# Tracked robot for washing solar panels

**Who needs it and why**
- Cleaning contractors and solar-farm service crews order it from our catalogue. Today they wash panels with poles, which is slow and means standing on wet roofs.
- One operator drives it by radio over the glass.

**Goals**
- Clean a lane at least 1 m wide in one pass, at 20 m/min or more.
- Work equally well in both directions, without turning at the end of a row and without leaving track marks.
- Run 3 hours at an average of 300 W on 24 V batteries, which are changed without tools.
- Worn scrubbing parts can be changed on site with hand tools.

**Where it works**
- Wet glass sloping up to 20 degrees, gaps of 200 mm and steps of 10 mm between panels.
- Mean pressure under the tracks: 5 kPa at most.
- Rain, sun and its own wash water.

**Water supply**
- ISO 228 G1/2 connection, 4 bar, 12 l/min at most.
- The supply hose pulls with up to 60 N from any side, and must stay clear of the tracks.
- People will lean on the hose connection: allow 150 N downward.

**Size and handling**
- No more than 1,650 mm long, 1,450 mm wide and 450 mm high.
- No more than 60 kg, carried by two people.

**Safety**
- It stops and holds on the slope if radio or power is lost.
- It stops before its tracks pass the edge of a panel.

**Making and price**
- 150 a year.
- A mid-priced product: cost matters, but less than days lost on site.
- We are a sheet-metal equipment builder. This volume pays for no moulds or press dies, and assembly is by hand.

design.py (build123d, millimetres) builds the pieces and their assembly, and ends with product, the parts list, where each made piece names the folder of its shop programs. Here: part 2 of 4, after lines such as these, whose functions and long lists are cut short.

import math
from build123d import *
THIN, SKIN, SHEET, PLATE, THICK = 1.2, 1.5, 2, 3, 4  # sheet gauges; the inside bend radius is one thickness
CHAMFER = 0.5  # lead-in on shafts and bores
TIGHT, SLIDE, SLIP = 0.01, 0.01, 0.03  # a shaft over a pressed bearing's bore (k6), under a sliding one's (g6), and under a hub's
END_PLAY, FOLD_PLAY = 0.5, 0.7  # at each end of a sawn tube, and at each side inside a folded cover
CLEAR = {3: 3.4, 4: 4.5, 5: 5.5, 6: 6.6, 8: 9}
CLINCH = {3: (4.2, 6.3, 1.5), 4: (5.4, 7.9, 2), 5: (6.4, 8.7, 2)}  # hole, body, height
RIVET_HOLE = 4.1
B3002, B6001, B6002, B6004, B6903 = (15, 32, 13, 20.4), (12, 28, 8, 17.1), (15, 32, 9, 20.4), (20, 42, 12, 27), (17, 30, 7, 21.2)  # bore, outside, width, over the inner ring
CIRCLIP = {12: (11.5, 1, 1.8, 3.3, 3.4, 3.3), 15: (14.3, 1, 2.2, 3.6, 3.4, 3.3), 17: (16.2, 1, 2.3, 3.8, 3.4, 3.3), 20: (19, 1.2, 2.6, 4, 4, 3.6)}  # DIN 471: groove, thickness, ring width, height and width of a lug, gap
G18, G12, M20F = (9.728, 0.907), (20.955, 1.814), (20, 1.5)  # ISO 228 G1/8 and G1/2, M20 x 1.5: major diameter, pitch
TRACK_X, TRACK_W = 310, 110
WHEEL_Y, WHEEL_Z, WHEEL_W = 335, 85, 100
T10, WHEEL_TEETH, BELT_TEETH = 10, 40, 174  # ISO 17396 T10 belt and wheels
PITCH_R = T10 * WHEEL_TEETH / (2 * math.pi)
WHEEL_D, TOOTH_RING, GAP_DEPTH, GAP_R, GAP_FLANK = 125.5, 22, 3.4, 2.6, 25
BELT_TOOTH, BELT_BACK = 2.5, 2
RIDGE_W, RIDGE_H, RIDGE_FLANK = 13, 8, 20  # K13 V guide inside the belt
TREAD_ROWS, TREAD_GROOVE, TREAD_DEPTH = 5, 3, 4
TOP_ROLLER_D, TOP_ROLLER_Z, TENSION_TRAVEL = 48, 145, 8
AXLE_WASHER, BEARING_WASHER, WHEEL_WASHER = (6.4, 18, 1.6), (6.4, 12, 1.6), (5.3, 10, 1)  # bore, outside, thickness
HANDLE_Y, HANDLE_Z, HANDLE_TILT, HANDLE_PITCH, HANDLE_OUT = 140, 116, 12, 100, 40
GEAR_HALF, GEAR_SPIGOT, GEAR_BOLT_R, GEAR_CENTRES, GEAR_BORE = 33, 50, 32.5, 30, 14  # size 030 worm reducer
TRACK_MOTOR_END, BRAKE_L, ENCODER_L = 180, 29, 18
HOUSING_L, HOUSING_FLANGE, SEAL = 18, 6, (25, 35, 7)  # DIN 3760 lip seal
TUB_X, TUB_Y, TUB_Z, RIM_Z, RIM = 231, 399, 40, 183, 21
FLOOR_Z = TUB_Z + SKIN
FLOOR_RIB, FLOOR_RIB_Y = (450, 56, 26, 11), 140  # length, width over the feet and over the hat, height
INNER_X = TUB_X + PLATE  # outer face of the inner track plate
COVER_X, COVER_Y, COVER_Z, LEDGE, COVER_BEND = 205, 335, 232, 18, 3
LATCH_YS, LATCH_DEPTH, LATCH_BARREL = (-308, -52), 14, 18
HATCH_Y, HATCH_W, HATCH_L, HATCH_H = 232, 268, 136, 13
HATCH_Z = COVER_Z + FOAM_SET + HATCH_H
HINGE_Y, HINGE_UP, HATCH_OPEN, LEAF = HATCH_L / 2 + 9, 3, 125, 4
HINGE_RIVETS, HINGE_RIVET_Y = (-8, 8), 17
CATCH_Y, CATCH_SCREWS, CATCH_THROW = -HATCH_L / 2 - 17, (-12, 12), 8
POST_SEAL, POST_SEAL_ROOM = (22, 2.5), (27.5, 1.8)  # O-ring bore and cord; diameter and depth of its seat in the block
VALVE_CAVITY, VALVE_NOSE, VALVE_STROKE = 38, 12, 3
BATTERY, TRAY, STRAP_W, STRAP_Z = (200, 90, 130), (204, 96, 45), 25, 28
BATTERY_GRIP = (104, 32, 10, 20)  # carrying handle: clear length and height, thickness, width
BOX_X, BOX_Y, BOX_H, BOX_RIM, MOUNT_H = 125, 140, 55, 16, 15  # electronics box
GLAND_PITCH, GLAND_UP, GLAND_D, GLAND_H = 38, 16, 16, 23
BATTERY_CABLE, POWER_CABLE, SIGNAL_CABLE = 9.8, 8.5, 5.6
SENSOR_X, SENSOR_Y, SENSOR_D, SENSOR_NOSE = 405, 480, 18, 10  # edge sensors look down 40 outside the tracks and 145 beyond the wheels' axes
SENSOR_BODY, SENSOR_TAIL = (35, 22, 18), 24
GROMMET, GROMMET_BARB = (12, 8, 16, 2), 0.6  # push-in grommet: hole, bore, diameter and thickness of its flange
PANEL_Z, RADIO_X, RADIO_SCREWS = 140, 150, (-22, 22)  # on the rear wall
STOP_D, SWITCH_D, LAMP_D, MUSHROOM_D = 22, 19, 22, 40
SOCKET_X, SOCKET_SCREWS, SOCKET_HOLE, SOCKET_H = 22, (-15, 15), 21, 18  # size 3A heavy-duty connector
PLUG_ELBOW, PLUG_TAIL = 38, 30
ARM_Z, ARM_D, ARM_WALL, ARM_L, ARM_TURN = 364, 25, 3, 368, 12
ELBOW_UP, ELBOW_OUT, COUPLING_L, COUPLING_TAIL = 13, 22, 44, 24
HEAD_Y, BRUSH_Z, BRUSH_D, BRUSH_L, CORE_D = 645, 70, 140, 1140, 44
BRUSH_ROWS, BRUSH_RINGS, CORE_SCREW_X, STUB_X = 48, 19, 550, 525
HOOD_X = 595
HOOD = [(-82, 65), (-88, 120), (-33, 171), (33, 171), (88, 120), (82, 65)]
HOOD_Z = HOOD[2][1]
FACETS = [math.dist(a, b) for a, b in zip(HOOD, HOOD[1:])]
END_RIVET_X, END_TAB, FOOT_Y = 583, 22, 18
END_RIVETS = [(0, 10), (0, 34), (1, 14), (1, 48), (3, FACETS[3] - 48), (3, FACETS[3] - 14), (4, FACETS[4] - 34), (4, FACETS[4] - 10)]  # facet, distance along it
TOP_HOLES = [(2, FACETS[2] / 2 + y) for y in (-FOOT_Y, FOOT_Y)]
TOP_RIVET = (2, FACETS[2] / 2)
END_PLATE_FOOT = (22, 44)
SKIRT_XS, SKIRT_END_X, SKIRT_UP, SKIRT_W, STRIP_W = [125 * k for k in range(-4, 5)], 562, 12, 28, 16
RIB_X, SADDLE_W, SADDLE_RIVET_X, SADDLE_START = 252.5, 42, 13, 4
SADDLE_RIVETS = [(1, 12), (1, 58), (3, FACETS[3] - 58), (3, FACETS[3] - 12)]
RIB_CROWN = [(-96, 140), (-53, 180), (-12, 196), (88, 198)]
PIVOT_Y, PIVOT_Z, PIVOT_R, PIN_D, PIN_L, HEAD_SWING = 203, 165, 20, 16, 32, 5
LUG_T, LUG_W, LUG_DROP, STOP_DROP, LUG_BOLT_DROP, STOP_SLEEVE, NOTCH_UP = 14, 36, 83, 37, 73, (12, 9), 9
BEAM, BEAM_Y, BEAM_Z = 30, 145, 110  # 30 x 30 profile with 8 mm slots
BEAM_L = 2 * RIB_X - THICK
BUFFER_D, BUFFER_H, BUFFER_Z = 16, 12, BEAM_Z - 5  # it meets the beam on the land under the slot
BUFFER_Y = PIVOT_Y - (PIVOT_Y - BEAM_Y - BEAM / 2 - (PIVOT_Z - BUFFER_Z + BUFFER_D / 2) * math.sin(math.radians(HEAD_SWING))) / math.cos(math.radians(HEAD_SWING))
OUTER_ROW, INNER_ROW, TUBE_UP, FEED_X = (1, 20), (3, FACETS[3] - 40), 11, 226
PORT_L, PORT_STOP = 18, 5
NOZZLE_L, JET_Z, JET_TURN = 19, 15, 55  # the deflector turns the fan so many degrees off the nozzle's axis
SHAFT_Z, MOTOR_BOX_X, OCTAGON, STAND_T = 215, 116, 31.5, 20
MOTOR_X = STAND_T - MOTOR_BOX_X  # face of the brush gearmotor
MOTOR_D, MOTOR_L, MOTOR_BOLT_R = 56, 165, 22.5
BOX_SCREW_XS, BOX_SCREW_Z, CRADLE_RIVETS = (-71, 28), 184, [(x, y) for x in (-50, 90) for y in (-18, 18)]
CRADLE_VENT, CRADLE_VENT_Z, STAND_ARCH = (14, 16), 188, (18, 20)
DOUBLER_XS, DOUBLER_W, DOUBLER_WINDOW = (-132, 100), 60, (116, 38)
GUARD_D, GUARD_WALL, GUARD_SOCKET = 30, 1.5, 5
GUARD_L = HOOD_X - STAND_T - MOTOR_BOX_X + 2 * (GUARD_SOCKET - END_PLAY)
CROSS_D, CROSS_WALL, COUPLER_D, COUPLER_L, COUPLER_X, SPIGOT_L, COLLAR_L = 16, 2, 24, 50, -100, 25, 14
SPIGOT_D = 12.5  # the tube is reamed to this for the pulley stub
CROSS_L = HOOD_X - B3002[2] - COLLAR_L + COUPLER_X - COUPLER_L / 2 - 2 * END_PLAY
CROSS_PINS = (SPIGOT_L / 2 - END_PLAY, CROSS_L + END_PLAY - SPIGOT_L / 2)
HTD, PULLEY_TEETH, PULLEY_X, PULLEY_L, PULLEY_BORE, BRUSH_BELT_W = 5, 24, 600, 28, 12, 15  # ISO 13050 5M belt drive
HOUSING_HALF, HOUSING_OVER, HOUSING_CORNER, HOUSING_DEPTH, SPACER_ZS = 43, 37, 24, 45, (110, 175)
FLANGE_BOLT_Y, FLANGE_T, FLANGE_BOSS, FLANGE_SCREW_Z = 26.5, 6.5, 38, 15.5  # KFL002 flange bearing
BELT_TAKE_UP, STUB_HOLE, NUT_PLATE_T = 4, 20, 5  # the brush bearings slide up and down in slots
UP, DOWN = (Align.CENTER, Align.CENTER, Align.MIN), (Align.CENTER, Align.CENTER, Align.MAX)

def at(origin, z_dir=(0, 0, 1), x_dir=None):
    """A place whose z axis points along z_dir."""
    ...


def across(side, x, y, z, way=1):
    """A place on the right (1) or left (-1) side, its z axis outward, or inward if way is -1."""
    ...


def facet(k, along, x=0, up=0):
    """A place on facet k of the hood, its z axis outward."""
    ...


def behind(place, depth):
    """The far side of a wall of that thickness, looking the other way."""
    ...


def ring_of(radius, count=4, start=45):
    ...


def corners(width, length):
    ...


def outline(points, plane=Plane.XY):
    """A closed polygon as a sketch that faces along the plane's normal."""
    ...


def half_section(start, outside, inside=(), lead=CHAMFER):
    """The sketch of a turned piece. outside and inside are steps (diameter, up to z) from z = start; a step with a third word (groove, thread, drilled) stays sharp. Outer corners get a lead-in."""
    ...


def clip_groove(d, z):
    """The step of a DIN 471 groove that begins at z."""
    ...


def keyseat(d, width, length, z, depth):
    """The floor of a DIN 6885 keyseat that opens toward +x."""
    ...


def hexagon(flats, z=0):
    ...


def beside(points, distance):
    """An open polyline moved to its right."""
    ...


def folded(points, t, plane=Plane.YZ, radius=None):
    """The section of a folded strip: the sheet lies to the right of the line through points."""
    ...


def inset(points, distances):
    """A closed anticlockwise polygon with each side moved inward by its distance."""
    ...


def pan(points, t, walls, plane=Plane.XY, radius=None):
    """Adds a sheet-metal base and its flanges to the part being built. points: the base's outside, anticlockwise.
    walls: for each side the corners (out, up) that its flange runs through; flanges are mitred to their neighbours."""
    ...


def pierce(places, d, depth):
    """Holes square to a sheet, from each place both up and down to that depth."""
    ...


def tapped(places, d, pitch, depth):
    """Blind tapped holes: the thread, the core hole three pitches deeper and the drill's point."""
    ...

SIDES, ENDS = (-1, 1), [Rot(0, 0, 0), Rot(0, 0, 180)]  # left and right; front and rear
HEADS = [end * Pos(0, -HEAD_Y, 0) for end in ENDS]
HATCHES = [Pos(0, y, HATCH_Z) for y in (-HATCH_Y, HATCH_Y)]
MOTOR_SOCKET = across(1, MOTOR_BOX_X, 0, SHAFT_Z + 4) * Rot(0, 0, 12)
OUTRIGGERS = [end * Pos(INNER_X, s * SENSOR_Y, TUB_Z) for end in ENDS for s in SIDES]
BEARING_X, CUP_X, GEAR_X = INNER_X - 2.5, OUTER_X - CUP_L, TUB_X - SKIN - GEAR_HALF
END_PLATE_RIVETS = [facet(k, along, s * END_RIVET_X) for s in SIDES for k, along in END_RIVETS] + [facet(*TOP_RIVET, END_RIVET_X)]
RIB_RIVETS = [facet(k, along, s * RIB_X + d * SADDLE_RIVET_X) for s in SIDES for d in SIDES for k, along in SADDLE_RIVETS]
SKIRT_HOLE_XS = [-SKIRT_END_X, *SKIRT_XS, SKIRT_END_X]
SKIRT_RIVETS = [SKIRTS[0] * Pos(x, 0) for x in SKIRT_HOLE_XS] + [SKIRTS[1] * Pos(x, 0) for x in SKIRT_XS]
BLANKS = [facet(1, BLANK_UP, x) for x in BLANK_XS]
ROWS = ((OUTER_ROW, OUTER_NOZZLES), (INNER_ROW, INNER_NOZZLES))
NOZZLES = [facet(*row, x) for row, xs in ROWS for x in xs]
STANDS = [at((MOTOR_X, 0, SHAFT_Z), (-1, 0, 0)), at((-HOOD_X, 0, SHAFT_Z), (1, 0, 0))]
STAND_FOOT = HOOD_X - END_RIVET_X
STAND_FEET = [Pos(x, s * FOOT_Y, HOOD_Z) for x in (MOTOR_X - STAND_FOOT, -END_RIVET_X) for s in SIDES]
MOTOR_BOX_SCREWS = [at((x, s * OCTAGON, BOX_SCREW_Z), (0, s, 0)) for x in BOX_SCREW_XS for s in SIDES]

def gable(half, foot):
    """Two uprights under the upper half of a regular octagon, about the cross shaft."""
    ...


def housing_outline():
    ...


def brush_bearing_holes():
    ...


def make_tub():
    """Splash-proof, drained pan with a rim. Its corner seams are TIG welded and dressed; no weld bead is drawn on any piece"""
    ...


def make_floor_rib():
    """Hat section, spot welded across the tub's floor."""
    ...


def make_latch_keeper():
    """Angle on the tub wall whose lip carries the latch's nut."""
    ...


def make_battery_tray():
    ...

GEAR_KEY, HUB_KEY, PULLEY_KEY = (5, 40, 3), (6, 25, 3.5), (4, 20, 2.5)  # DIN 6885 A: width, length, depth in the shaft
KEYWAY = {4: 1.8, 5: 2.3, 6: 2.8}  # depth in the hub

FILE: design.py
def make_stop_sleeve():
    with BuildPart() as sleeve:
        revolve(half_section(0, [STOP_SLEEVE], [(CLEAR[6], STOP_SLEEVE[1])]), Axis.Z)
    return sleeve.part


# ================================================================ heads: made pieces
def make_hood():
    with BuildPart() as hood:
        extrude(folded(HOOD, THIN), amount=HOOD_X, both=True)
        pierce(END_PLATE_RIVETS + RIB_RIVETS + SKIRT_RIVETS + [Pos(x, y, HOOD_Z) for x, y in CRADLE_RIVETS], RIVET_HOLE, PLATE)
        pierce(STAND_FEET, CLEAR[5], PLATE)
        pierce(BLANKS, CLINCH[4][0], PLATE)
        pierce(NOZZLES, 10, PLATE)
    return hood.part


def make_hood_doubler():
    """Lies under the hood's top: the motor stand is screwed through it, and the cradle's rivets tie it to the cradle."""
    with BuildPart() as doubler:
        with BuildSketch():
            with Locations((sum(DOUBLER_XS) / 2, 0)):
                RectangleRounded(DOUBLER_XS[1] - DOUBLER_XS[0], DOUBLER_W, 6)
            with Locations((sum(x for x, _ in CRADLE_RIVETS) / len(CRADLE_RIVETS), 0)):
                RectangleRounded(*DOUBLER_WINDOW, 10, mode=Mode.SUBTRACT)
            with Locations(*CRADLE_RIVETS):
                Circle(RIVET_HOLE / 2, mode=Mode.SUBTRACT)
            with Locations(*[(MOTOR_X - STAND_FOOT, s * FOOT_Y) for s in SIDES]):
                Circle(CLEAR[5] / 2, mode=Mode.SUBTRACT)
        extrude(amount=PLATE)
    return doubler.part


def make_end_plate():
    """Closes the hood on five tabs and carries a brush bearing; z = 0 is its outer face."""
    foot_y, foot_z = END_PLATE_FOOT
    to_plate = at((-HOOD_X, 0, 0), (1, 0, 0)).inverse()
    with BuildPart() as plate:
        pan([*beside(HOOD, THIN)[::-1], (-foot_y, foot_z), (foot_y, foot_z)], SHEET, [[(0, END_TAB)]] * 5 + [[]] * 3)
        pierce([to_plate * facet(k, along, -END_RIVET_X, -THIN) for k, along in [*END_RIVETS, TOP_RIVET]], RIVET_HOLE, PLATE)
        pierce([to_plate * facet(k, along, -END_RIVET_X, -THIN) for k, along in TOP_HOLES], CLEAR[5], PLATE)
        extrude(Pos(0, BRUSH_Z) * brush_bearing_holes(), amount=SHEET, mode=Mode.SUBTRACT)
    return plate.part


def nut_plate_sketch():
    with BuildSketch() as sketch:
        Circle(FLANGE_BOSS / 2 + 5.5)
        SlotCenterToCenter(2 * FLANGE_BOLT_Y, 13)
        fillet(sketch.vertices().sort_by_distance((0, 0, 0))[:4], 2)
        Circle(FLANGE_BOSS / 2 + 0.5, mode=Mode.SUBTRACT)
    return sketch.sketch


def make_nut_plate():
    """Sits on a brush bearing's boss as the nut of both its bolts, so that one key from outside sets the belt's tension with the brush fitted."""
    with BuildPart() as plate:
        extrude(nut_plate_sketch(), amount=NUT_PLATE_T)
        pierce([Pos(s * FLANGE_BOLT_Y, 0) for s in SIDES], 6, NUT_PLATE_T)
    return plate.part


def skirt_holes():
    with BuildSketch() as sketch:
        with Locations(*[(x, 0) for x in SKIRT_HOLE_XS]):
            Circle(RIVET_HOLE / 2)
    return sketch.sketch


def make_splash_skirt():
    """Rubber lip under each edge of the hood; y = 0 is the rivet line."""
    with BuildPart() as skirt:
        with Locations((0, (STRIP_W - SKIRT_W) / 2)):
            Box(BRUSH_L, SKIRT_W, SHEET, align=UP)
        extrude(skirt_holes(), amount=SHEET, mode=Mode.SUBTRACT)
    return skirt.part


def make_skirt_strip():
    with BuildPart() as strip:
        with BuildSketch():
            RectangleRounded(BRUSH_L, STRIP_W, 2)
        extrude(amount=THIN)
        extrude(skirt_holes(), amount=THIN, mode=Mode.SUBTRACT)
    return strip.part


def saddle_line(up):
    return [tuple(facet(1, SADDLE_START, 0, up).position)[1:], *beside(HOOD, -up)[2:4], tuple(facet(3, FACETS[3] - SADDLE_START, 0, up).position)[1:]]


def make_rib_saddle():
    with BuildPart() as saddle:
        extrude(folded(saddle_line(SHEET), SHEET), amount=SADDLE_W / 2, both=True)
        pierce([facet(k, along, s * SADDLE_RIVET_X) for s in SIDES for k, along in SADDLE_RIVETS], RIVET_HOLE, PLATE)
    return saddle.part


def make_rib():
    """Stands on its saddle and reaches back to the pivot; the finger under the pivot meets the stop sleeve when the head is lifted."""
    stop_z, beam_low, tail = PIVOT_Z - STOP_DROP, BEAM_Z - BEAM / 2 - 2, PIVOT_Y + PIVOT_R
    notch = STOP_SLEEVE[0] / 2 + STOP_DROP * math.sin(math.radians(HEAD_SWING))
    shoulder = (tail, PIVOT_Z + PIVOT_R)
    fork = [(tail, stop_z - 8), (PIVOT_Y + notch, stop_z - 8), (PIVOT_Y + notch, stop_z + NOTCH_UP), (PIVOT_Y - notch - 3, stop_z + NOTCH_UP), (PIVOT_Y - notch - 3, stop_z - 8)]
    heel = [(BEAM_Y + 20, beam_low), (BEAM_Y - 20, beam_low)]
    with BuildPart() as rib:
        with BuildSketch() as sketch:
            add(outline([*RIB_CROWN, shoulder, *fork, *heel, *saddle_line(SHEET)[::-1]]))
            for points, radius in ((RIB_CROWN[:1], 8), (RIB_CROWN[1:], 60), ([shoulder], PIVOT_R), (fork, 3), (heel, 8)):
                fillet([sketch.vertices().sort_by_distance((*point, 0))[0] for point in points], radius)
            with Locations((PIVOT_Y, PIVOT_Z)):
                Circle(PIN_D / 2 + 0.15, mode=Mode.SUBTRACT)
            with Locations((BEAM_Y, BEAM_Z)):
                Circle(CLEAR[8] / 2, mode=Mode.SUBTRACT)
            with Locations(*[tuple(facet(*row, 0, TUBE_UP).position)[1:] for row, _ in ROWS]):
                Circle(4, mode=Mode.SUBTRACT)
        extrude(amount=THICK)
    return rib.part


def beam_slot():
    """One T-slot of the beam, open toward +x."""
    half = [(BEAM / 2, 4), (BEAM / 2 - 2.2, 4), (BEAM / 2 - 2.2, 8.2), (10, 8.2), (6, 4.2)]
    return [(x, -y) for x, y in half] + half[::-1]


BEAM_CORE, BEAM_TAP, BEAM_CELL, BEAM_CELLS = 6.8, 20, 4.2, 23.2


def beam_section():
    with BuildSketch() as section:
        RectangleRounded(BEAM, BEAM, 2)
        Circle(BEAM_CORE / 2, mode=Mode.SUBTRACT)
        with PolarLocations(0, 4):
            Polygon(*beam_slot()[::-1], align=None, mode=Mode.SUBTRACT)
        with GridLocations(BEAM_CELLS, BEAM_CELLS, 2, 2):
            Circle(BEAM_CELL / 2, mode=Mode.SUBTRACT)
    return section.sketch


def make_head_beam():
    with BuildPart() as beam:
        extrude(beam_section(), amount=BEAM_L / 2, both=True)
        pierce([Pos(0, 0, s * BEAM_L / 2) for s in SIDES], 8, BEAM_TAP)
    return beam.part


STAND_TAP, STAND_BORE, GUARD_SEAT = (5, 0.8, 12), 27, GUARD_D + 0.3
STAND_HOLES = [at((s * FOOT_Y, HOOD_Z - SHAFT_Z, STAND_FOOT), (0, -1, 0)) for s in SIDES]


def stand_outline():
    with BuildSketch() as sketch:
        add(outline(gable(OCTAGON - FOLD_PLAY, HOOD_Z - SHAFT_Z)))
        fillet(sketch.vertices().filter_by(lambda v: v.Y > 0), 8)
    return sketch.sketch


def stand_arch():
    """The gap between a stand's two feet."""
    with BuildSketch() as sketch:
        with Locations((0, HOOD_Z - SHAFT_Z)):
            SlotOverall(2 * STAND_ARCH[1], STAND_ARCH[0], rotation=90)
    return sketch.sketch


def make_shaft_stand():
    """One at each end of the guard tube: the seat at z = 0 takes the gearmotor's pilot or the double-row 3002 bearing."""
    with BuildPart() as stand:
        extrude(stand_outline(), amount=STAND_T)
        extrude(stand_arch(), amount=STAND_T, mode=Mode.SUBTRACT)
        revolve(half_section(0, [(B3002[1], B3002[2]), (STAND_BORE, STAND_T - GUARD_SOCKET), (GUARD_SEAT, STAND_T)], lead=0), Axis.Z, mode=Mode.SUBTRACT)
        mouths = stand.edges().filter_by(GeomType.CIRCLE).filter_by(lambda e: e.is_closed).sort_by(Axis.Z)
        chamfer([mouths[0], mouths[-1]], CHAMFER)
        pierce(ring_of(MOTOR_BOLT_R), CLEAR[5], STAND_T)
        tapped(STAND_HOLES, *STAND_TAP)
    return stand.part


def make_motor_cradle():
    """Channel under the motor box; its upright end closes the box, carries the socket and has a vent."""
    half, wall, top = OCTAGON, [(0, 22)], SHAFT_Z + OCTAGON - HOOD_Z
    with BuildPart() as cradle:
        pan([(MOTOR_X + 6, -half), (MOTOR_BOX_X, -half), (MOTOR_BOX_X, half), (MOTOR_X + 6, half)], SHEET, [wall, [(0, top - 0.5)], wall, []], Plane.XY.offset(HOOD_Z))
        with Locations(*[Pos(MOTOR_BOX_X, 0, SHAFT_Z) * Rot(s * 45, 0, 0) * Pos(0, 0, half - 0.5) for s in SIDES]):
            Box(10, 2 * half, 20, align=UP, mode=Mode.SUBTRACT)
        pierce([Pos(x, y, HOOD_Z) for x, y in CRADLE_RIVETS], RIVET_HOLE, PLATE)
        pierce(MOTOR_BOX_SCREWS, CLINCH[4][0], PLATE)
        pierce([MOTOR_SOCKET], SOCKET_HOLE, PLATE)
        pierce([MOTOR_SOCKET * Pos(x, 0) for x in SOCKET_SCREWS], CLINCH[3][0], PLATE)
        with BuildSketch(Plane(across(1, MOTOR_BOX_X, 0, CRADLE_VENT_Z))):
            RectangleRounded(*CRADLE_VENT, 3)
        extrude(amount=-SHEET, mode=Mode.SUBTRACT)
    return cradle.part


def make_motor_box():
    with BuildPart() as box:
        extrude(folded(gable(OCTAGON + THIN, HOOD_Z + 0.5 - SHAFT_Z), THIN), amount=MOTOR_BOX_X, both=True)
        pierce([Pos(0, 0, -SHAFT_Z) * place for place in MOTOR_BOX_SCREWS], CLEAR[4], PLATE)
    return box.part


def make_guard_tube():
    with BuildPart() as tube:
        with BuildSketch():
            Circle(GUARD_D / 2)
            Circle(GUARD_D / 2 - GUARD_WALL, mode=Mode.SUBTRACT)
        extrude(amount=GUARD_L)
    return tube.part


def cross_hole(z):
    return at((0, 0, z), (0, 1, 0))


def make_cross_shaft():
    with BuildPart() as shaft:
        with BuildSketch():
            Circle(CROSS_D / 2)
            Circle(CROSS_D / 2 - CROSS_WALL, mode=Mode.SUBTRACT)
        extrude(amount=CROSS_L)
        pierce([Pos(0, 0, CROSS_L)], SPIGOT_D, SPIGOT_L + 1)
        pierce([cross_hole(z) for z in CROSS_PINS], 4, CROSS_D)
    return shaft.part


def make_coupler():
    """Keyed to the gearmotor and pinned to the cross shaft."""
    with BuildPart() as coupler:
        revolve(half_section(0, [(COUPLER_D, COUPLER_L)], [(PULLEY_BORE, COUPLER_L - SPIGOT_L), (CROSS_D + 0.1, COUPLER_L)]), Axis.Z)
        Box(PULLEY_BORE / 2 + KEYWAY[4], PULLEY_KEY[0], COUPLER_L, align=(Align.MIN, Align.CENTER, Align.MIN), mode=Mode.SUBTRACT)  # DIN 6885 keyway
        pierce([cross_hole(COUPLER_L - SPIGOT_L / 2)], 4, COUPLER_D)
    return coupler.part


STUB_COLLAR = HOOD_X - PULLEY_X - B3002[2] - COLLAR_L


def make_pulley_stub():
    """The cross shaft's outer end. Its double-row bearing takes the belt's bending moment, so the pinned spigot carries only torque; z = 0 is the pulley's shoulder."""
    groove, seat = HOOD_X - PULLEY_X, B3002[0] + TIGHT
    with BuildPart() as stub:
        revolve(half_section(STUB_COLLAR - SPIGOT_L, [(SPIGOT_D - SLIP, STUB_COLLAR), (18, STUB_COLLAR + COLLAR_L), (seat, groove), clip_groove(15, groove), (seat, 0), (PULLEY_BORE - SLIP, PULLEY_L)]), Axis.Z)
        extrude(keyseat(PULLEY_BORE, *PULLEY_KEY[:2], PULLEY_KEY_Z, PULLEY_KEY[2]), amount=PULLEY_KEY[0], mode=Mode.SUBTRACT)
        pierce([cross_hole(STUB_COLLAR - SPIGOT_L / 2)], 4, CROSS_D)
    return stub.part


PULLEY_KEY_Z, STUB_D, IDLE_STUB_OUT = 13, 15, 8


def centre_hole(z):
    """A 60 degree centre in the shaft end at z."""
    with Locations((0, 0, z)):
        Cone(0, 1.5, 1.5 * math.sqrt(3), align=DOWN, mode=Mode.SUBTRACT)


def make_drive_stub():
    """It stays in its self-aligning bearing, belt on, when the roller is changed: with the idle stub pulled, the roller tips down and slides off. z = 0 is the pulley's shoulder."""
    with BuildPart() as stub:
        revolve(half_section(STUB_X - PULLEY_X, [(STUB_D - SLIP, 0), (PULLEY_BORE - SLIP, PULLEY_L)]), Axis.Z)
        extrude(keyseat(PULLEY_BORE, *PULLEY_KEY[:2], PULLEY_KEY_Z, PULLEY_KEY[2]), amount=PULLEY_KEY[0], mode=Mode.SUBTRACT)
        pierce([cross_hole(CORE_SCREW_X - PULLEY_X)], 5, STUB_D)
        centre_hole(PULLEY_L)
    return stub.part


def make_idle_stub():
    with BuildPart() as stub:
        revolve(half_section(STUB_X - PULLEY_X, [(STUB_D - SLIP, IDLE_STUB_OUT)]), Axis.Z)
        centre_hole(IDLE_STUB_OUT)
        pierce([cross_hole(CORE_SCREW_X - PULLEY_X)], 5, STUB_D)
    return stub.part


def make_belt_plate():
    """Back of the belt housing; its origin is the brush axis. The belt is tensioned by sliding the flange bearing down its slots."""
    with BuildPart() as plate:
        with BuildSketch() as sketch:
            Polygon(*inset(housing_outline(), [THIN + FOLD_PLAY] * 8), align=None)
            fillet(sketch.vertices(), 3)
            with Locations(*[(0, z - BRUSH_Z) for z in SPACER_ZS]):
                Circle(2, mode=Mode.SUBTRACT)
            with Locations((0, SHAFT_Z - BRUSH_Z)):
                Circle(14, mode=Mode.SUBTRACT)
                with PolarLocations(MOTOR_BOLT_R, 4, 45):
                    Circle(CLINCH[5][0] / 2, mode=Mode.SUBTRACT)
        extrude(amount=PLATE)
        extrude(brush_bearing_holes(), amount=PLATE, mode=Mode.SUBTRACT)
    return plate.part


def make_belt_cover():
    """Eight-sided pan, its seams TIG welded; z = 0 is its outer face."""
    with BuildPart() as cover:
        pan(housing_outline(), THIN, [[(0, THIN + HOUSING_DEPTH + PLATE - 0.5)]] * 8)
        pierce([Pos(0, z - BRUSH_Z) for z in SPACER_ZS], CLEAR[4], PLATE)
    return cover.part


# ================================================================ bought: standard parts
def make_socket_screw(d, length):
    """ISO 4762"""
    head, key = {3: (5.5, 2.5), 4: (7, 3), 5: (8.5, 4), 6: (10, 5), 8: (13, 6)}[d]
    with BuildPart() as screw:
        Cylinder(head / 2, d, align=UP)
        chamfer(screw.edges().sort_by(Axis.Z)[-1], d / 10)
        Cylinder(d / 2, length, align=DOWN)
        extrude(hexagon(key, d), amount=-0.55 * d, mode=Mode.SUBTRACT)
    return screw.part


def make_button_screw(d, length):
    """ISO 7380"""
    head, key = {3: (5.7, 2), 4: (7.6, 2.5), 5: (9.5, 3), 6: (10.5, 4), 8: (14, 5)}[d]
    high = 0.55 * d
    with BuildPart() as screw:
        revolve(outline([(0, -length), (d / 2, -length), (d / 2, 0), (head / 2, 0), (head / 2, 0.15 * high), (0.4 * head, 0.62 * high), (0.23 * head, high), (0, high)], Plane.XZ), Axis.Z)
        extrude(hexagon(key, high), amount=-0.6 * high, mode=Mode.SUBTRACT)
    return screw.part


def make_nut(d, flats, high, insert=0):
    with BuildPart() as nut:
        extrude(hexagon(flats), amount=high)
        if insert:
            with Locations((0, 0, high)):
                Cone(0.47 * flats, 0.4 * flats, insert, align=UP)
        Hole(d / 2)
    return nut.part


def make_washer(bore, outside, t):
    with BuildPart() as washer:
        Cylinder(outside / 2, t, align=UP)
        Hole(bore / 2)
    return washer.part


def make_clinch_nut(d):
    hole, body, high = CLINCH[d]
    with BuildPart() as nut:
        revolve(half_section(-0.9, [(hole, 0), (body, high)], [(d, high)], lead=0), Axis.Z)
    return nut.part


def make_clinch_stud():
    with BuildPart() as stud:
        Cylinder(2, 10, align=UP)
    return stud.part


def make_rivet(grip):
    """ISO 15977 blind rivet, as set."""
    with BuildPart() as rivet:
        revolve(outline([(0, -grip - 4), (2, -grip - 4), (2.9, -grip - 1), (2.9, -grip), (2, -grip), (2, 0), (4.2, 0), (4.2, 0.6), (1.5, 1.7), (0, 1.7)], Plane.XZ), Axis.Z)
    return rivet.part


def make_inner_ring(bearing):
    return make_washer(bearing[0], bearing[3], bearing[2])


def make_outer_ring(bearing):
    return make_washer(bearing[3] + 0.1, bearing[1], bearing[2])


def make_circlip(d):
    """DIN 471, sprung into its groove."""
    groove, t, width, lug, wide, gap = CIRCLIP[d]
    r, eye = groove / 2, (gap + wide) / 2
    with BuildPart() as clip:
        with BuildSketch() as flat:
            with Locations((0, 0.2 * width)):
                Circle(r + 0.8 * width)
            with Locations((-eye, -0.6 * r), (eye, -0.6 * r)):
                Rectangle(wide, r + lug, align=(Align.CENTER, Align.MAX))
            Circle(r + lug, mode=Mode.INTERSECT)
            Circle(r, mode=Mode.SUBTRACT)
            Rectangle(gap, r + 2 * lug, align=(Align.CENTER, Align.MAX), mode=Mode.SUBTRACT)
            fillet(flat.vertices(), 0.15 * width)
            with Locations(*[(s * eye, -math.sqrt((r + lug - wide / 2) ** 2 - eye ** 2)) for s in SIDES]):
                Circle(wide / 4, mode=Mode.SUBTRACT)
        extrude(amount=t)
    return clip.part


def make_key(key):
    width, length, _ = key
    with BuildPart() as parallel_key:
        with BuildSketch():
            SlotOverall(length, width)
        extrude(amount=width)
    return parallel_key.part


def make_spring_pin(length):
    with BuildPart() as pin:
        revolve(half_section(-length / 2, [(4, length / 2)], [(2.4, length / 2)], lead=0.3), Axis.Z)
        Box(4, 0.5, length, align=(Align.MIN, Align.CENTER, Align.CENTER), mode=Mode.SUBTRACT)
    return pin.part


def make_shaft_seal():
    r, outside, width = SEAL[0] / 2, SEAL[1] / 2, SEAL[2]
    with BuildPart() as seal:
        revolve(outline([(outside, 0), (outside, width), (r + 1.5, width), (r, 2), (r + 2, 0.5), (r + 2.5, width - 2), (outside - 1.4, width - 2), (outside - 1.4, 0)], Plane.XZ), Axis.Z)
    return seal.part


def make_o_ring():
    with BuildPart() as o_ring:
        Torus(sum(POST_SEAL) / 2, POST_SEAL[1] / 2)
    return o_ring.part


def make_pivot_bush():
    with BuildPart() as bush:
        revolve(half_section(-11, [(PIN_D + 2, 0), (24, 1)], [(PIN_D + 0.06, 1)], lead=0), Axis.Z)
    return bush.part


def make_pivot_pin():
    """ISO 2341 B"""
    with BuildPart() as pin:
        revolve(half_section(-PIN_L, [(PIN_D, 0), (25, 4.5)], lead=1), Axis.Z)
        pierce([at((0, 0, 6 - PIN_L), (1, 0, 0))], 4, PIN_D)
    return pin.part


def make_r_clip():
    """DIN 11024"""
    wire, length = 3.2, 60
    grip, loop, bend, y = (PIN_D + wire) / 2 + 0.05, 2.4 * wire, 2 * wire, 3.2 * wire
    x = math.sqrt((grip + bend) ** 2 - y ** 2)
    back = -x - math.sqrt((bend + loop) ** 2 - (y - loop) ** 2)
    f, g = loop / (loop + bend), grip / (grip + bend)
    tip = length + back - loop - wire / 2
    with BuildPart() as clip:
        with BuildLine() as path:
            Line((tip, 0), (back, 0))
            a = TangentArc((back, 0), (back + f * (-x - back), loop + f * (y - loop)), tangent=(-1, 0))
            b = TangentArc(a @ 1, (-g * x, g * y), tangent=a % 1)
            c = TangentArc(b @ 1, (g * x, g * y), tangent=b % 1)
            TangentArc(c @ 1, (x + 0.77 * bend, y - 0.64 * bend), tangent=c % 1)
        with BuildSketch(Plane((tip, 0, 0), z_dir=(-1, 0, 0))):
            Circle(wire / 2)
        sweep(path=path.line)
    return clip.part


def make_depth_buffer():
    """z = 0 is its rubber face."""
    with BuildPart() as buffer:
        revolve(half_section(-BUFFER_H - 20, [(6, -BUFFER_H), (BUFFER_D, 0)], lead=0), Axis.Z)
    return buffer.part


def make_rubber_mount():
    with BuildPart() as mount:
        revolve(half_section(-10, [(4, 0), (15, MOUNT_H), (4, MOUNT_H + 10)], lead=0), Axis.Z)
    return mount.part


def make_gland(cable):
    """Drawn tightened on its cable."""
    with BuildPart() as gland:
        revolve(half_section(-8, [(GLAND_D, 0), (18, GLAND_H)], lead=0), Axis.Z)
        chamfer(gland.edges().sort_by(Axis.Z)[-1], 3)
        extrude(hexagon(19), amount=5)
        extrude(hexagon(19, 7), amount=8)
        Hole(cable / 2 + 0.05)
    return gland.part


def make_grommet():
    hole, bore, over, lip = GROMMET
    with BuildPart() as grommet:
        revolve(half_section(-PLATE, [(hole, 0, "groove"), (over, lip)]), Axis.Z)
        with Locations((0, 0, -PLATE)):
            Cone(hole / 2 - GROMMET_BARB, hole / 2 + GROMMET_BARB, 2 * lip, align=DOWN)
        Hole(bore / 2)
    return grommet.part


def make_tie_mount():
    with BuildPart() as mount:
        Box(20, 20, 2, align=UP)
        Box(8, 8, 5.5, align=UP)
        with Locations((0, 0, 2)):
            Box(8, 5, 2, align=UP, mode=Mode.SUBTRACT)
    return mount.part


# ================================================================ bought: tracks
RUN_SLOPE = math.atan2(TOP_ROLLER_Z - WHEEL_Z, WHEEL_Y) + math.asin((TOP_ROLLER_D / 2 + BELT_TOOTH - WHEEL_D / 2) / math.hypot(WHEEL_Y, TOP_ROLLER_Z - WHEEL_Z))


def track_loop(r):
    """The face inside a line that runs round the wheels at radius r and over the tension roller."""
    top = r - WHEEL_D / 2 + BELT_TOOTH + TOP_ROLLER_D / 2
    sin, cos = math.sin(RUN_SLOPE), math.cos(RUN_SLOPE)
    with BuildSketch() as loop:
        with BuildLine():
            for s in SIDES:
                leave = (s * (WHEEL_Y + r * sin), WHEEL_Z + r * cos)
                ThreePointArc((s * WHEEL_Y, WHEEL_Z - r), (s * (WHEEL_Y + r), WHEEL_Z), leave)
                Line(leave, (s * top * sin, TOP_ROLLER_Z + top * cos))
            ThreePointArc((-top * sin, TOP_ROLLER_Z + top * cos), (0, TOP_ROLLER_Z + top), (top * sin, TOP_ROLLER_Z + top * cos))
            Line((-WHEEL_Y, WHEEL_Z - r), (WHEEL_Y, WHEEL_Z - r))
        make_face()
    return loop.sketch


def track_stations():
    """The place of each belt tooth on the pitch line, its x axis outward."""
    run = (WHEEL_Y + (WHEEL_D / 2 - BELT_TOOTH - TOP_ROLLER_D / 2) * math.sin(RUN_SLOPE)) / math.cos(RUN_SLOPE)
    half, places = BELT_TEETH // 2, []
    for up, wrap, straight in ((1, math.pi / 2 - RUN_SLOPE, run), (-1, math.pi / 2, WHEEL_Y)):
        step = 2 * (wrap * PITCH_R + straight) / half
        for k in range(half):
            side, way = (up, k * step) if k < half / 2 else (-up, (half - k) * step)
            turn = min(way / PITCH_R, wrap)
            places.append(Pos(side * WHEEL_Y, WHEEL_Z) * Rot(0, 0, 90 - 90 * side + side * up * math.degrees(turn)) * Pos(PITCH_R, side * up * (way - turn * PITCH_R)))
    return places


def make_track_belt():
    land = WHEEL_D / 2
    root, tip = land - PITCH_R, land - PITCH_R - BELT_TOOTH
    back, inside = (track_loop(r) for r in (land + BELT_BACK, land))
    crest = RIDGE_W / 2 - RIDGE_H * math.tan(math.radians(RIDGE_FLANK))
    half = [(-BELT_BACK / 2, RIDGE_W / 2), (0, RIDGE_W / 2), (RIDGE_H, crest)]
    ridge = outline(half + [(up, -z) for up, z in half[::-1]], Plane.YZ.shift_origin((0, WHEEL_Z - land, 0)))
    with BuildPart() as belt:
        with BuildSketch():
            add(back)
            add(inside, mode=Mode.SUBTRACT)
            with Locations(*track_stations()):
                Polygon((tip, -1.6), (root + 0.5, -2.3), (root + 0.5, 2.3), (tip, 1.6), align=None)
        extrude(amount=TRACK_W / 2, both=True)
        sweep(ridge, inside.wire())
    return belt.part


def make_track_tread():
    outside, floor, inside = (track_loop(r) for r in (WHEEL_Z, WHEEL_Z - TREAD_DEPTH, WHEEL_D / 2 + BELT_BACK))
    pitch = (TRACK_W + TREAD_GROOVE) / TREAD_ROWS
    with BuildPart() as tread:
        extrude(floor, amount=TRACK_W / 2, both=True)
        with BuildSketch(*[Plane.XY.offset(k * pitch - TRACK_W / 2) for k in range(TREAD_ROWS)]):
            add(outside)
            add(floor, mode=Mode.SUBTRACT)
            with Locations(*track_stations()[::2]):
                Rectangle(WHEEL_Z - PITCH_R + 1, TREAD_GROOVE, align=(Align.MIN, Align.CENTER), mode=Mode.SUBTRACT)
        extrude(amount=pitch - TREAD_GROOVE, dir=(0, 0, 1))
        extrude(inside, amount=TRACK_W, both=True, mode=Mode.SUBTRACT)
    return tread.part


def along_motor(x):
    return at((x, GEAR_CENTRES, 0), (1, 0, 0))


def make_track_gearmotor():
    """Worm reducer with its motor along +x; the output axis is z."""
    with BuildPart() as case:
        with BuildSketch():
            with Locations((0, 8.5)):
                RectangleRounded(80, 97, 8)
        extrude(amount=GEAR_HALF - 5, both=True)
        Cylinder(38, 2 * GEAR_HALF)
        Cylinder(GEAR_SPIGOT / 2, 2 * (BEARING_X - GEAR_X))
        with Locations(along_motor(40)):
            Box(62, 62, 15, align=UP)
            Cylinder(31.5, TRACK_MOTOR_END - 40, align=UP)
        Hole(12.6)
        Cylinder(24.1, 14.1, mode=Mode.SUBTRACT)
        pierce([Pos(0, 0, s * (BEARING_X - GEAR_X)) for s in SIDES], 37, 2)
        pierce([Pos(0, 0, s * GEAR_HALF) * place for s in SIDES for place in ring_of(GEAR_BOLT_R)], 6, 11)
    return case.part


def make_track_brake():
    """Spring-applied brake and two-channel Hall encoder on the motor's rear shaft."""
    with BuildPart() as brake:
        revolve(half_section(0, [(56, BRAKE_L), (50, BRAKE_L + ENCODER_L)], lead=1.5), Axis.Z)
    return brake.part


def make_track_output():
    with BuildPart() as output:
        Cylinder(12.5, 2 * (BEARING_X - GEAR_X) - 1)
        Cylinder(24, 14)  # worm wheel
        Hole(GEAR_BORE / 2)
        Box(GEAR_BORE / 2 + KEYWAY[5], GEAR_KEY[0], 3 * GEAR_HALF, align=(Align.MIN, Align.CENTER, Align.CENTER), mode=Mode.SUBTRACT)
    return output.part


def make_handle():
    with BuildPart() as handle:
        with BuildSketch(Plane.XZ) as sketch:
            Rectangle(HANDLE_PITCH + 12, HANDLE_OUT, align=(Align.CENTER, Align.MIN))
            Rectangle(HANDLE_PITCH - 12, HANDLE_OUT - 9, align=(Align.CENTER, Align.MIN), mode=Mode.SUBTRACT)
            fillet(sketch.vertices().group_by(Axis.Y)[1], 7)
            fillet(sketch.vertices().group_by(Axis.Y)[-1], 14)
        extrude(amount=8, both=True)
        fillet([e for face in handle.faces().filter_by(Plane.XZ) for e in face.edges() if e.center().Z > 1], 3)
        pierce([Pos(s * HANDLE_PITCH / 2, 0) for s in SIDES], 6, 12)
    return handle.part


# ================================================================ bought: heads
def core_screws():
    """Seats of the two cross screws, in the roller's own coordinates."""
    return [at((0, 4 - CORE_D / 2, s * CORE_SCREW_X), (0, -1, 0)) for s in SIDES]


def make_brush_core():
    """Tube with a bored plug in each end."""
    end = BRUSH_L / 2 + 3
    with BuildPart() as core:
        revolve(half_section(-end, [(CORE_D, end)], [(STUB_D, -STUB_X), (10, 5 - STUB_X), (CORE_D - 3, STUB_X - 5), (10, STUB_X), (STUB_D, end)]), Axis.Z)
        pierce(core_screws(), CLEAR[5], 32)
        with Locations(*core_screws()):
            Cylinder(5, 10, align=UP, mode=Mode.SUBTRACT)
    return core.part


def make_bristles():
    """Rows of nylon filament, each ring half a row on from the last; the rows are drawn as solid blades"""
    ring, root, tip = BRUSH_L / BRUSH_RINGS, CORE_D / 2 + 18, 3.4
    reach = math.sqrt((BRUSH_D / 2) ** 2 - tip ** 2)
    with BuildPart() as bristles:
        Cylinder(root + 1, BRUSH_L)
        with BuildSketch(*[Plane.XY.offset(k * ring - BRUSH_L / 2 + 1).rotated((0, 0, (k % 2 + 0.5) * 180 / BRUSH_ROWS)) for k in range(BRUSH_RINGS)]):
            with PolarLocations(0, BRUSH_ROWS):
                Polygon((root, -2), (reach, -tip), (reach, tip), (root, 2), align=None)
            RegularPolygon(root + 2, BRUSH_ROWS)
        extrude(amount=ring - 2)
        Hole(CORE_D / 2)
        with Locations(*core_screws()):
            Box(12, 12, BRUSH_D, align=UP, mode=Mode.SUBTRACT)
    return bristles.part


def make_flange_housing():
    with BuildPart() as housing:
        with BuildSketch() as sketch:
            Polygon((-41, 0), (0, -24), (41, 0), (0, 24), align=None)
            fillet(sketch.vertices(), 7)
        extrude(amount=FLANGE_T)
        Cylinder(FLANGE_BOSS / 2, 13, align=UP)
        Hole(11.1)
        pierce([Pos(s * FLANGE_BOLT_Y, 0) for s in SIDES], 7, 13)
    return housing.part


INSERT_SCREW = at((0, -(STUB_D - SLIP) / 2 - 4, FLANGE_SCREW_Z), (0, -1, 0))


def make_flange_insert():
    with BuildPart() as insert:
        revolve(half_section(1.5, [(22, 19)], [(STUB_D, 19)]), Axis.Z)
        pierce([INSERT_SCREW], 4, 6)
    return insert.part


def make_brush_gearmotor():
    """Planetary reducer, motor and Hall cap behind the face at z = 0."""
    with BuildPart() as case:
        revolve(half_section(-MOTOR_L, [(MOTOR_D - 8, 12 - MOTOR_L), (MOTOR_D, -52), (MOTOR_D - 4, -48), (MOTOR_D, 0), (B6002[1] - SLIP, 2)]), Axis.Z)
        revolve(half_section(-20.05, [(34.2, -14.95), (PULLEY_BORE + 0.1, 2)], lead=0), Axis.Z, mode=Mode.SUBTRACT)
        pierce(ring_of(MOTOR_BOLT_R), 5, 12)
    return case.part


MOTOR_KEY_Z = 16


def make_brush_output():
    """Planet carrier and shaft."""
    with BuildPart() as output:
        revolve(half_section(-20, [(34, -15), (PULLEY_BORE - SLIP, 28)]), Axis.Z)
        extrude(keyseat(PULLEY_BORE, *PULLEY_KEY[:2], MOTOR_KEY_Z, PULLEY_KEY[2]), amount=PULLEY_KEY[0], mode=Mode.SUBTRACT)
    return output.part


PULLEY_R, PULLEY_HUB, PULLEY_LAND = HTD * PULLEY_TEETH / (2 * math.pi), 8, 0.57

def make_pulley():
    with BuildPart() as pulley:
        with BuildSketch(Plane.XY.offset(PULLEY_HUB)):
            Circle(PULLEY_R - PULLEY_LAND)
            with PolarLocations(PULLEY_R - PULLEY_LAND, PULLEY_TEETH):
                SlotOverall(4.3, 3.2, mode=Mode.SUBTRACT)
        extrude(amount=PULLEY_L - PULLEY_HUB)
        with Locations((0, 0, PULLEY_HUB), (0, 0, PULLEY_L - 1.5)):
            Cylinder(21, 1.5, align=UP)
        Cylinder(13.5, PULLEY_HUB, align=UP)
        Hole(PULLEY_BORE / 2)
        Box(PULLEY_BORE / 2 + KEYWAY[4], PULLEY_KEY[0], PULLEY_L, align=(Align.MIN, Align.CENTER, Align.MIN), mode=Mode.SUBTRACT)
        with Locations(cross_hole(PULLEY_HUB / 2)):
            Cylinder(2.5, 14, align=UP, mode=Mode.SUBTRACT)
    return pulley.part


def make_set_screw(d, length):
    """ISO 4026"""
    with BuildPart() as screw:
        revolve(half_section(-length, [(d, 0)]), Axis.Z)
        extrude(hexagon(d / 2), amount=-0.4 * length, mode=Mode.SUBTRACT)
    return screw.part


def make_brush_belt():
    """Its origin lies midway between the pulleys, which stand along y."""
    centres, land = SHAFT_Z - BRUSH_Z, PULLEY_R - PULLEY_LAND
    half = [Pos(0, centres / 2) * Rot(0, 0, 360 * k / PULLEY_TEETH) * Pos(land, 0) for k in range(PULLEY_TEETH // 2)] + [Pos(land, k * HTD - centres / 2) for k in range(centres // HTD)]
    with BuildPart() as belt:
        with BuildSketch():
            SlotCenterToCenter(centres, 2 * (PULLEY_R + 1.2), rotation=90)
            SlotCenterToCenter(centres, 2 * land, rotation=90, mode=Mode.SUBTRACT)
            with Locations(*[end * place for end in ENDS for place in half]):
                Polygon((-1.9, -0.6), (-1, -1.4), (0.5, -1.5), (0.5, 1.5), (-1, 1.4), (-1.9, 0.6), align=None)
        extrude(amount=BRUSH_BELT_W / 2, both=True)
    return belt.part


# ================================================================ bought: water
def push_in_ports(z, ports, length=PORT_L):
    """Adds push-in sockets (direction in degrees, tube diameter) at height z, and the passage between them."""
    places = [(Rot(0, 0, angle) * at((0, 0, z), (1, 0, 0)), tube) for angle, tube in ports]
    size = max(tube for _, tube in ports) + 6
    with Locations((0, 0, z)):
        Box(size, size, size)
    for place, tube in places:
        with Locations(place):
            Cylinder(tube / 2 + 2.5, length, align=UP)
    with Locations((0, 0, z)):
        Box(5, 5, 5, mode=Mode.SUBTRACT)
    for place, tube in places:
        with Locations(place):
            Cylinder(2, length, align=UP, mode=Mode.SUBTRACT)
        with Locations(place * Pos(0, 0, PORT_STOP)):
            Cylinder(tube / 2, length, align=UP, mode=Mode.SUBTRACT)


def make_stud_fitting(ports):
    """Push-in tee or elbow on a G1/8 stud."""
    with BuildPart() as fitting:
        extrude(hexagon(13), amount=5)
        Cylinder(G18[0] / 2, 7, align=DOWN)
        push_in_ports(TUBE_UP, ports)
        pierce([Pos(0, 0)], 4, TUBE_UP)
    return fitting.part


def make_union(ports):
    with BuildPart() as union:
        push_in_ports(TUBE_UP, ports)
    return union.part


def make_nozzle():
    """Deflector nozzle, its flat fan turned toward +y. It is also the nut of its fitting: a spanner holds it on aim while the fitting's swivel stud is tightened."""
    rise = 1 / math.tan(math.radians(JET_TURN))
    with BuildPart() as nozzle:
        extrude(hexagon(14), amount=9)
        Cylinder(4.5, NOZZLE_L, align=UP)
        pierce([Pos(0, 0)], 0.6, JET_Z - 2)
        pierce([Pos(0, 0)], G18[0], 7.5)
        extrude(outline([(-1, JET_Z - 3), (5, JET_Z - 3), (5, JET_Z + 5 * rise), (-1, JET_Z - rise)], Plane.YZ), amount=5, both=True, mode=Mode.SUBTRACT)
    return nozzle.part


def make_spray_tube(span):
    with BuildPart() as tube:
        Cylinder(3, span - 2 * PORT_STOP)
        Hole(2)
    return tube.part


OUTLET_L = 22


def make_outlet_fitting():
    with BuildPart() as fitting:
        extrude(hexagon(13), amount=8)
        revolve(half_section(-6, [(G18[0], 0), (12.5, OUTLET_L)], lead=0), Axis.Z)
        Hole(2.5)
        pierce([Pos(0, 0, OUTLET_L)], 8, 16)
    return fitting.part


def make_valve():
    """Cartridge valve: in at the nose, out at the side windows; z = 0 is its seat on the block."""
    with BuildPart() as valve:
        revolve(half_section(-46, [(30, -8), (M20F[0], 10), (14, VALVE_CAVITY - 1), (VALVE_NOSE, VALVE_CAVITY + 4)], lead=0), Axis.Z)
        extrude(hexagon(24), amount=-8)
        revolve(half_section(-VALVE_STROKE, [(9, VALVE_CAVITY - 3), (5, VALVE_CAVITY + 4)], lead=0), Axis.Z, mode=Mode.SUBTRACT)
        pierce([cross_hole(VALVE_CAVITY - 6)], 5, 8)
    return valve.part


def make_valve_plunger():
    with BuildPart() as plunger:
        revolve(half_section(-VALVE_STROKE, [(8.9, VALVE_CAVITY - 3 - VALVE_STROKE)]), Axis.Z)
    return plunger.part


def make_swivel_stem():
    with BuildPart() as stem:
        extrude(hexagon(17), amount=5)
        revolve(half_section(-6, [(G18[0], 0), (7.9, 7), (9.9, 8.2)], lead=0), Axis.Z)
        Hole(2.4)
    return stem.part


def make_swivel_elbow():
    with BuildPart() as elbow:
        push_in_ports(ELBOW_UP, [(0, 8)], ELBOW_OUT)
        revolve(half_section(0, [(8, 6.95), (10, 8.25)], lead=0), Axis.Z, mode=Mode.SUBTRACT)
        pierce([Pos(0, 0)], 4.8, ELBOW_UP)
    return elbow.part


def make_hose_coupling():
    """G1/2 quick coupling with a strainer, and a push-in tail inside the arm."""
    with BuildPart() as coupling:
        extrude(hexagon(24), amount=8)
        revolve(half_section(-COUPLING_TAIL, [(14, -12), (G12[0], 0), (18, 14), (22, 32), (16, COUPLING_L)]), Axis.Z)
        Hole(3)
    return coupling.part


# ================================================================ bought: cover fittings and electrics
def make_latch_body():
    with BuildPart() as body:
        with BuildSketch():
            RectangleRounded(42, 30, 4)
            with Locations((-15, -17)):
                RectangleRounded(12, 14, 3)
        extrude(amount=3)
        Box(LATCH_BARREL, LATCH_BARREL, LATCH_DEPTH, align=DOWN)
        Hole(CLEAR[5] / 2)
    return body.part


def make_latch_screw():
    with BuildPart() as screw:
        revolve(half_section(-LATCH_DEPTH - 9, [(5, 0), (19, 3)]), Axis.Z)
        with Locations((0, 0, 3)):
            Box(2, 14, 3, mode=Mode.SUBTRACT)
    return screw.part


KNOB_NECK = 16  # the star stays over the track with the tension roller right up


def make_star_knob():
    with BuildPart() as knob:
        with BuildSketch(Plane.XY.offset(KNOB_NECK)):
            Circle(12.5)
            with PolarLocations(14.5, 7):
                Circle(4, mode=Mode.SUBTRACT)
        extrude(amount=9)
        revolve(half_section(-10, [(5, 0), (12, KNOB_NECK)], lead=0), Axis.Z)
    return knob.part


HINGE_STOP = 110  # slant of the block that stops the leaf's tail


def make_hinge_base():
    """The pin is the x axis; the block under it stops the leaf's tail."""
    floor = COVER_Z - HATCH_Z - HINGE_UP
    near, far = (tuple(Vector(reach, -2).rotate(Axis.Z, -HINGE_STOP))[:2] for reach in (5, 9))
    with BuildPart() as base:
        with BuildSketch(Plane.YZ.offset(-15), Plane.YZ.offset(8)):
            Circle(4.5)
            Rectangle(9, -floor, align=(Align.CENTER, Align.MAX))
        extrude(amount=7)
        extrude(outline([(-5.5, floor), (HINGE_RIVET_Y + 7, floor), (HINGE_RIVET_Y + 7, floor + LEAF), (far[0], floor + LEAF), far, near, (-5.5, near[1])], Plane.YZ), amount=15, both=True)
        Cylinder(1.5, 20, rotation=(0, 90, 0))
        pierce([Pos(x, HINGE_RIVET_Y, floor) for x in HINGE_RIVETS], RIVET_HOLE, LEAF)
    return base.part


def make_hinge_leaf():
    with BuildPart() as leaf:
        with BuildSketch(Plane.YZ):
            Circle(4.5)
            Rectangle(8.5, 4, rotation=HATCH_OPEN - HINGE_STOP, align=(Align.MIN, Align.CENTER))
            with Locations((0, -HINGE_UP)):
                Rectangle(10, LEAF, align=(Align.MAX, Align.MIN))
            Circle(1.55, mode=Mode.SUBTRACT)
        extrude(amount=7.8, both=True)
        with Locations((0, 2 - HINGE_RIVET_Y, -HINGE_UP)):
            Box(30, 18, LEAF, align=UP)
        pierce([Pos(x, -HINGE_RIVET_Y) for x in HINGE_RIVETS], RIVET_HOLE, LEAF)
    return leaf.part


def make_catch_housing():
    """z = 0 is level with the hatch's top."""
    floor = COVER_Z - HATCH_Z
    with BuildPart() as housing:
        with BuildSketch(Plane.XY.offset(floor)):
            RectangleRounded(36, 28, 3)
        extrude(amount=5 - floor)
        Box(22.4, 28, 3.3, align=UP, mode=Mode.SUBTRACT)
        Box(12.4, 6 + CATCH_THROW, 6, align=UP, mode=Mode.SUBTRACT)
        pierce([Pos(x, 0, floor) for x in CATCH_SCREWS], 4, 10)
    return housing.part


def make_catch_bolt():
    with BuildPart() as bolt:
        extrude(outline([(-6, 0.1), (21, 0.1), (23, 1.3), (23, 3.1), (-6, 3.1)], Plane.YZ), amount=11, both=True)
        with Locations((0, CATCH_THROW / 2, 3)):
            Box(12, 6, 4, align=UP)
    return bolt.part


BATTERY_STEP = (34, 18)  # length and depth of the ledge for its socket
BATTERY_PLUG = ((BATTERY[0] - BATTERY_STEP[0]) / 2, 0, BATTERY[2] - BATTERY_STEP[1])


def make_battery():
    """One hand lifts it through the hatch by the handle on its top."""
    span, clear, bar, wide = BATTERY_GRIP
    with BuildPart() as battery:
        Box(*BATTERY, align=UP)
        fillet(battery.edges(), 3)
        with BuildSketch(Plane.XZ.shift_origin((0, 0, BATTERY[2]))) as handle:
            Rectangle(span + 2 * bar, clear + bar, align=(Align.CENTER, Align.MIN))
            Rectangle(span, clear, align=(Align.CENTER, Align.MIN), mode=Mode.SUBTRACT)
            fillet(handle.vertices().filter_by(lambda v: v.Y > 1), bar)
        extrude(amount=wide / 2, both=True)
        with Locations(BATTERY_PLUG):
            Box(BATTERY_STEP[0], BATTERY[1], BATTERY_STEP[1], align=UP, mode=Mode.SUBTRACT)
            Box(10.4, 21.4, 20, mode=Mode.SUBTRACT)  # XT90 socket
            with GridLocations(0, 11, 1, 2):
                Cylinder(2.25, 10, align=DOWN)
    return battery.part


def make_strap():
    """Each half is looped through a slot of the tray; they meet at the buckle on top of the battery, and are drawn as one band"""
    inner, outer = BATTERY[1] / 2, TRAY[1] / 2 + THIN
    half = [(outer, TRAY[2] + 25), (outer, STRAP_Z + 0.5), (inner, STRAP_Z + 0.5), (inner, THIN + BATTERY[2])]
    line = half + [(-y, z) for y, z in half[::-1]]
    with BuildPart() as strap:
        extrude(outline(line + beside(line, THIN)[::-1], Plane.YZ), amount=STRAP_W / 2, both=True)
    return strap.part


def make_strap_buckle():
    with BuildPart() as buckle:
        with BuildSketch():
            RectangleRounded(STRAP_W + 7, 30, 4)
            with GridLocations(STRAP_W + 15, 0, 2, 1):
                Circle(8, mode=Mode.SUBTRACT)
        extrude(amount=8)
    return buckle.part


def make_edge_sensor():
    """Its threaded nose looks down and its lead leaves toward -x; z = 0 lies on the outrigger's floor."""
    with BuildPart() as sensor:
        with Locations((SENSOR_BODY[0] / 2 - SENSOR_TAIL, 0)):
            Box(*SENSOR_BODY, align=UP)
        fillet(sensor.edges().filter_by(Axis.Z), 4)
        revolve(half_section(-SENSOR_NOSE, [(SENSOR_D, 1)]), Axis.Z)
    return sensor.part


PANEL_DEPTH = 36


def make_panel_unit(d, collar):
    """Body of a push button or lamp for a hole of diameter d."""
    with BuildPart() as unit:
        revolve(half_section(-PANEL_DEPTH, [(d - 2, -14), (d, 0), (d + 5, collar), (d - 4, collar + 2)]), Axis.Z)
    return unit.part


def make_stop_head():
    with BuildPart() as head:
        revolve(half_section(0, [(STOP_D - 4, 5), (MUSHROOM_D, 18)], lead=0), Axis.Z)
        fillet(head.edges().sort_by(Axis.Z)[-1], 7)
    return head.part


RADIO = (60, 40, 24)


def make_radio():
    """z = 0 lies on the inside of the rear wall; the stub aerial stands out through it."""
    with BuildPart() as radio:
        Box(*RADIO, align=DOWN)
        fillet(radio.edges().filter_by(Axis.Z), 4)
        Cylinder(5, 50, align=UP)
        fillet(radio.edges().sort_by(Axis.Z)[-1], 3)
        pierce([Pos(x, 0) for x in RADIO_SCREWS], 4, 10)
    return radio.part


SOCKET_BACK, PEG_D, PEG_L, PEG_Z = 6, 4, 31, 7


def make_socket():
    """Bulkhead housing with its insert and the pegs of the locking clip."""
    with BuildPart() as socket:
        with BuildSketch():
            RectangleRounded(40, 28, 4)
        extrude(amount=3)
        with BuildSketch():
            RectangleRounded(23, 27, 3)
        extrude(amount=SOCKET_H)
        with Locations(cross_hole(SOCKET_H - PEG_Z)):
            Cylinder(PEG_D / 2, PEG_L)
        Cylinder(SOCKET_HOLE / 2 - 0.3, SOCKET_BACK, align=DOWN)
        with Locations((0, 0, SOCKET_H)):
            Box(19, 21, 20, mode=Mode.SUBTRACT)
        pierce([Pos(x, 0) for x in SOCKET_SCREWS], CLEAR[3], 4)
    return socket.part


def make_plug():
    """Hood with an elbow gland toward +x; z = 0 is the socket's mouth."""
    with BuildPart() as plug:
        with BuildSketch():
            RectangleRounded(27, 27, 4)
        extrude(amount=26)
        chamfer(plug.edges().group_by(Axis.Z)[-1], 2.5)
        Box(19, 21, 9, align=DOWN)
        with Locations(cross_hole(PEG_Z)):
            Cylinder(PEG_D / 2, PEG_L)
        Cylinder(10.5, PLUG_ELBOW + 11, rotation=(0, 0, 180), align=UP)
        chamfer(plug.edges().sort_by(Axis.Z)[-1], 1.5)
        with Locations(at((0, 0, PLUG_ELBOW), (1, 0, 0))):
            Cylinder(8.5, PLUG_TAIL, align=UP)
        with BuildSketch(Plane(at((PLUG_TAIL - 14, 0, PLUG_ELBOW), (1, 0, 0)))):
            RegularPolygon(10, 6, major_radius=False)
        extrude(amount=10)
    return plug.part


def make_plug_clip():
    """Draws the pegs of plug and socket together; z = 0 is the socket's mouth."""
    with BuildPart() as clip:
        extrude(folded([(5, 13.5), (-15, 13.5), (-15, -13.5), (5, -13.5)], 0.8, Plane.XY), amount=PEG_Z + 4, both=True)
        with BuildSketch(Plane.XZ):
            with Locations((4, -PEG_Z), (4, PEG_Z)):
                SlotCenterToCenter(8, PEG_D)
        extrude(amount=PEG_L, both=True, mode=Mode.SUBTRACT)
    return clip.part


# ================================================================ assembly
PLACES = {}


def put(name, piece, places):
    """The copies of a piece; their places are kept for the lists in product."""
    PLACES[name] = list(places)
    return [place * piece for place in PLACES[name]]


def on_heads(places):
    return [head * place for head in HEADS for place in places]


def on_tracks(x, spots, way=1, then=(Pos(),)):
    return [across(side, x, y, z, way) * place for side in SIDES for y, z in spots for place in then]


def on_outriggers(places):
    return [outrigger * place for outrigger in OUTRIGGERS for place in places]


def on_lugs(x, y, z, way=1):
    return on_heads([across(side, x, y, z, way) for side in SIDES])


def both_ends(distance):
    return [Pos(0, 0, distance), Rot(180, 0, 0) * Pos(0, 0, distance)]


def key_place(d, key, z):
    return at((d / 2 - key[2], 0, z), (1, 0, 0), (0, 0, 1))


def spray_tubes(span):
    """Both heads are fed on the robot's left side."""
    places = []
    for head, feed in zip(HEADS, FEEDS):
        for row, xs in ROWS:
            stations = sorted([*xs, feed])
            places += [head * facet(*row, (a + b) / 2, TUBE_UP) * Rot(0, 90, 0) for a, b in zip(stations, stations[1:]) if b - a == span]
    return places


DRIVE, IDLER = [(-WHEEL_Y, WHEEL_Z)], [(WHEEL_Y, WHEEL_Z)]
FEEDS = (-FEED_X, FEED_X)
SPANS = (66, 94, 160, 174, 240, 320)
MOTOR = STANDS[0]
PULLEYS = [across(-1, PULLEY_X, 0, z) for z in (BRUSH_Z, SHAFT_Z)]
BRUSH = across(-1, 0, 0, BRUSH_Z)
BELT_PLATE = across(-1, HOOD_X, 0, BRUSH_Z)
SPACERS = [BELT_PLATE * Pos(0, z - BRUSH_Z) for z in SPACER_ZS]
COUPLER = at((COUPLER_X, 0, SHAFT_Z), (-1, 0, 0))
ADJUSTERS = [at((s * (INNER_X + LUG_T / 2), BUFFER_Y, BUFFER_Z), (0, -1, 0)) for s in SIDES]
TRAYS = [end * Pos(0, -HATCH_Y, FLOOR_Z) for end in ENDS]
HINGES = [hatch * Pos(0, HINGE_Y, HINGE_UP) for hatch in HATCHES]
ARM = Rot(0, 0, ARM_TURN)
ARM_TIP = ARM * across(1, ARM_L, 0, ARM_Z)
TIE_LANES = {"power": [(168, 200, FLOOR_Z)], **{lane: [(x, FLOOR_RIB_Y, FLOOR_Z + FLOOR_RIB[3]), (x, 245, FLOOR_Z)] for lane, x in (("sensor", 192), ("rear wall", 214))}}
TIES = [Pos(x, y, z) for lane, spots in TIE_LANES.items() for u, v, z in spots for x, y in corners(2 * u, 2 * v) if lane != "rear wall" or y > 0]
OUTRIGGER_TIE_X, COVER_TIES = 90, [behind(Pos(x, 310, COVER_Z), THIN) for x in (-150, -30)]
COVER_PLUG = (-180, 305, 135)  # the inline pair that lets the cover come off

if __name__ == "__main__":
    clinch3, clinch4, clinch5 = (make_clinch_nut(d) for d in (3, 4, 5))
    lock_nut4, lock_nut6 = make_nut(4, 7, 3.2, 1.8), make_nut(6, 10, 5.2, 1.8)
    m3x8, m4x8, m5x8, m5x12, m6x16, m8x20 = make_socket_screw(3, 8), make_button_screw(4, 8), make_socket_screw(5, 8), make_button_screw(5, 12), make_button_screw(6, 16), make_button_screw(8, 20)
    short_rivet, long_rivet = make_rivet(THIN + SHEET), make_rivet(THIN + LEAF)
    inner6002, outer6002, circlip15 = make_inner_ring(B6002), make_outer_ring(B6002), make_circlip(15)
    small_key, socket, plug = make_key(PULLEY_KEY), make_socket(), make_plug()
    axle_washer, signal_gland, gland_nut, tie_mount = make_washer(*AXLE_WASHER), make_gland(SIGNAL_CABLE), make_nut(GLAND_D, 22, 5), make_tie_mount()
    assembly = Compound(children=[
        *put("Tub", make_tub(), [Pos()]),  # Tub
        *put("Floor rib", make_floor_rib(), [Pos(0, s * FLOOR_RIB_Y, FLOOR_Z) for s in SIDES]),  # Floor rib
        *put("Latch keeper", make_latch_keeper(), [end * Pos(TUB_X - SKIN, y, RIM_Z) for end in ENDS for y in LATCH_YS]),  # Latch keeper
        *put("Battery tray", make_battery_tray(), TRAYS),  # Battery tray
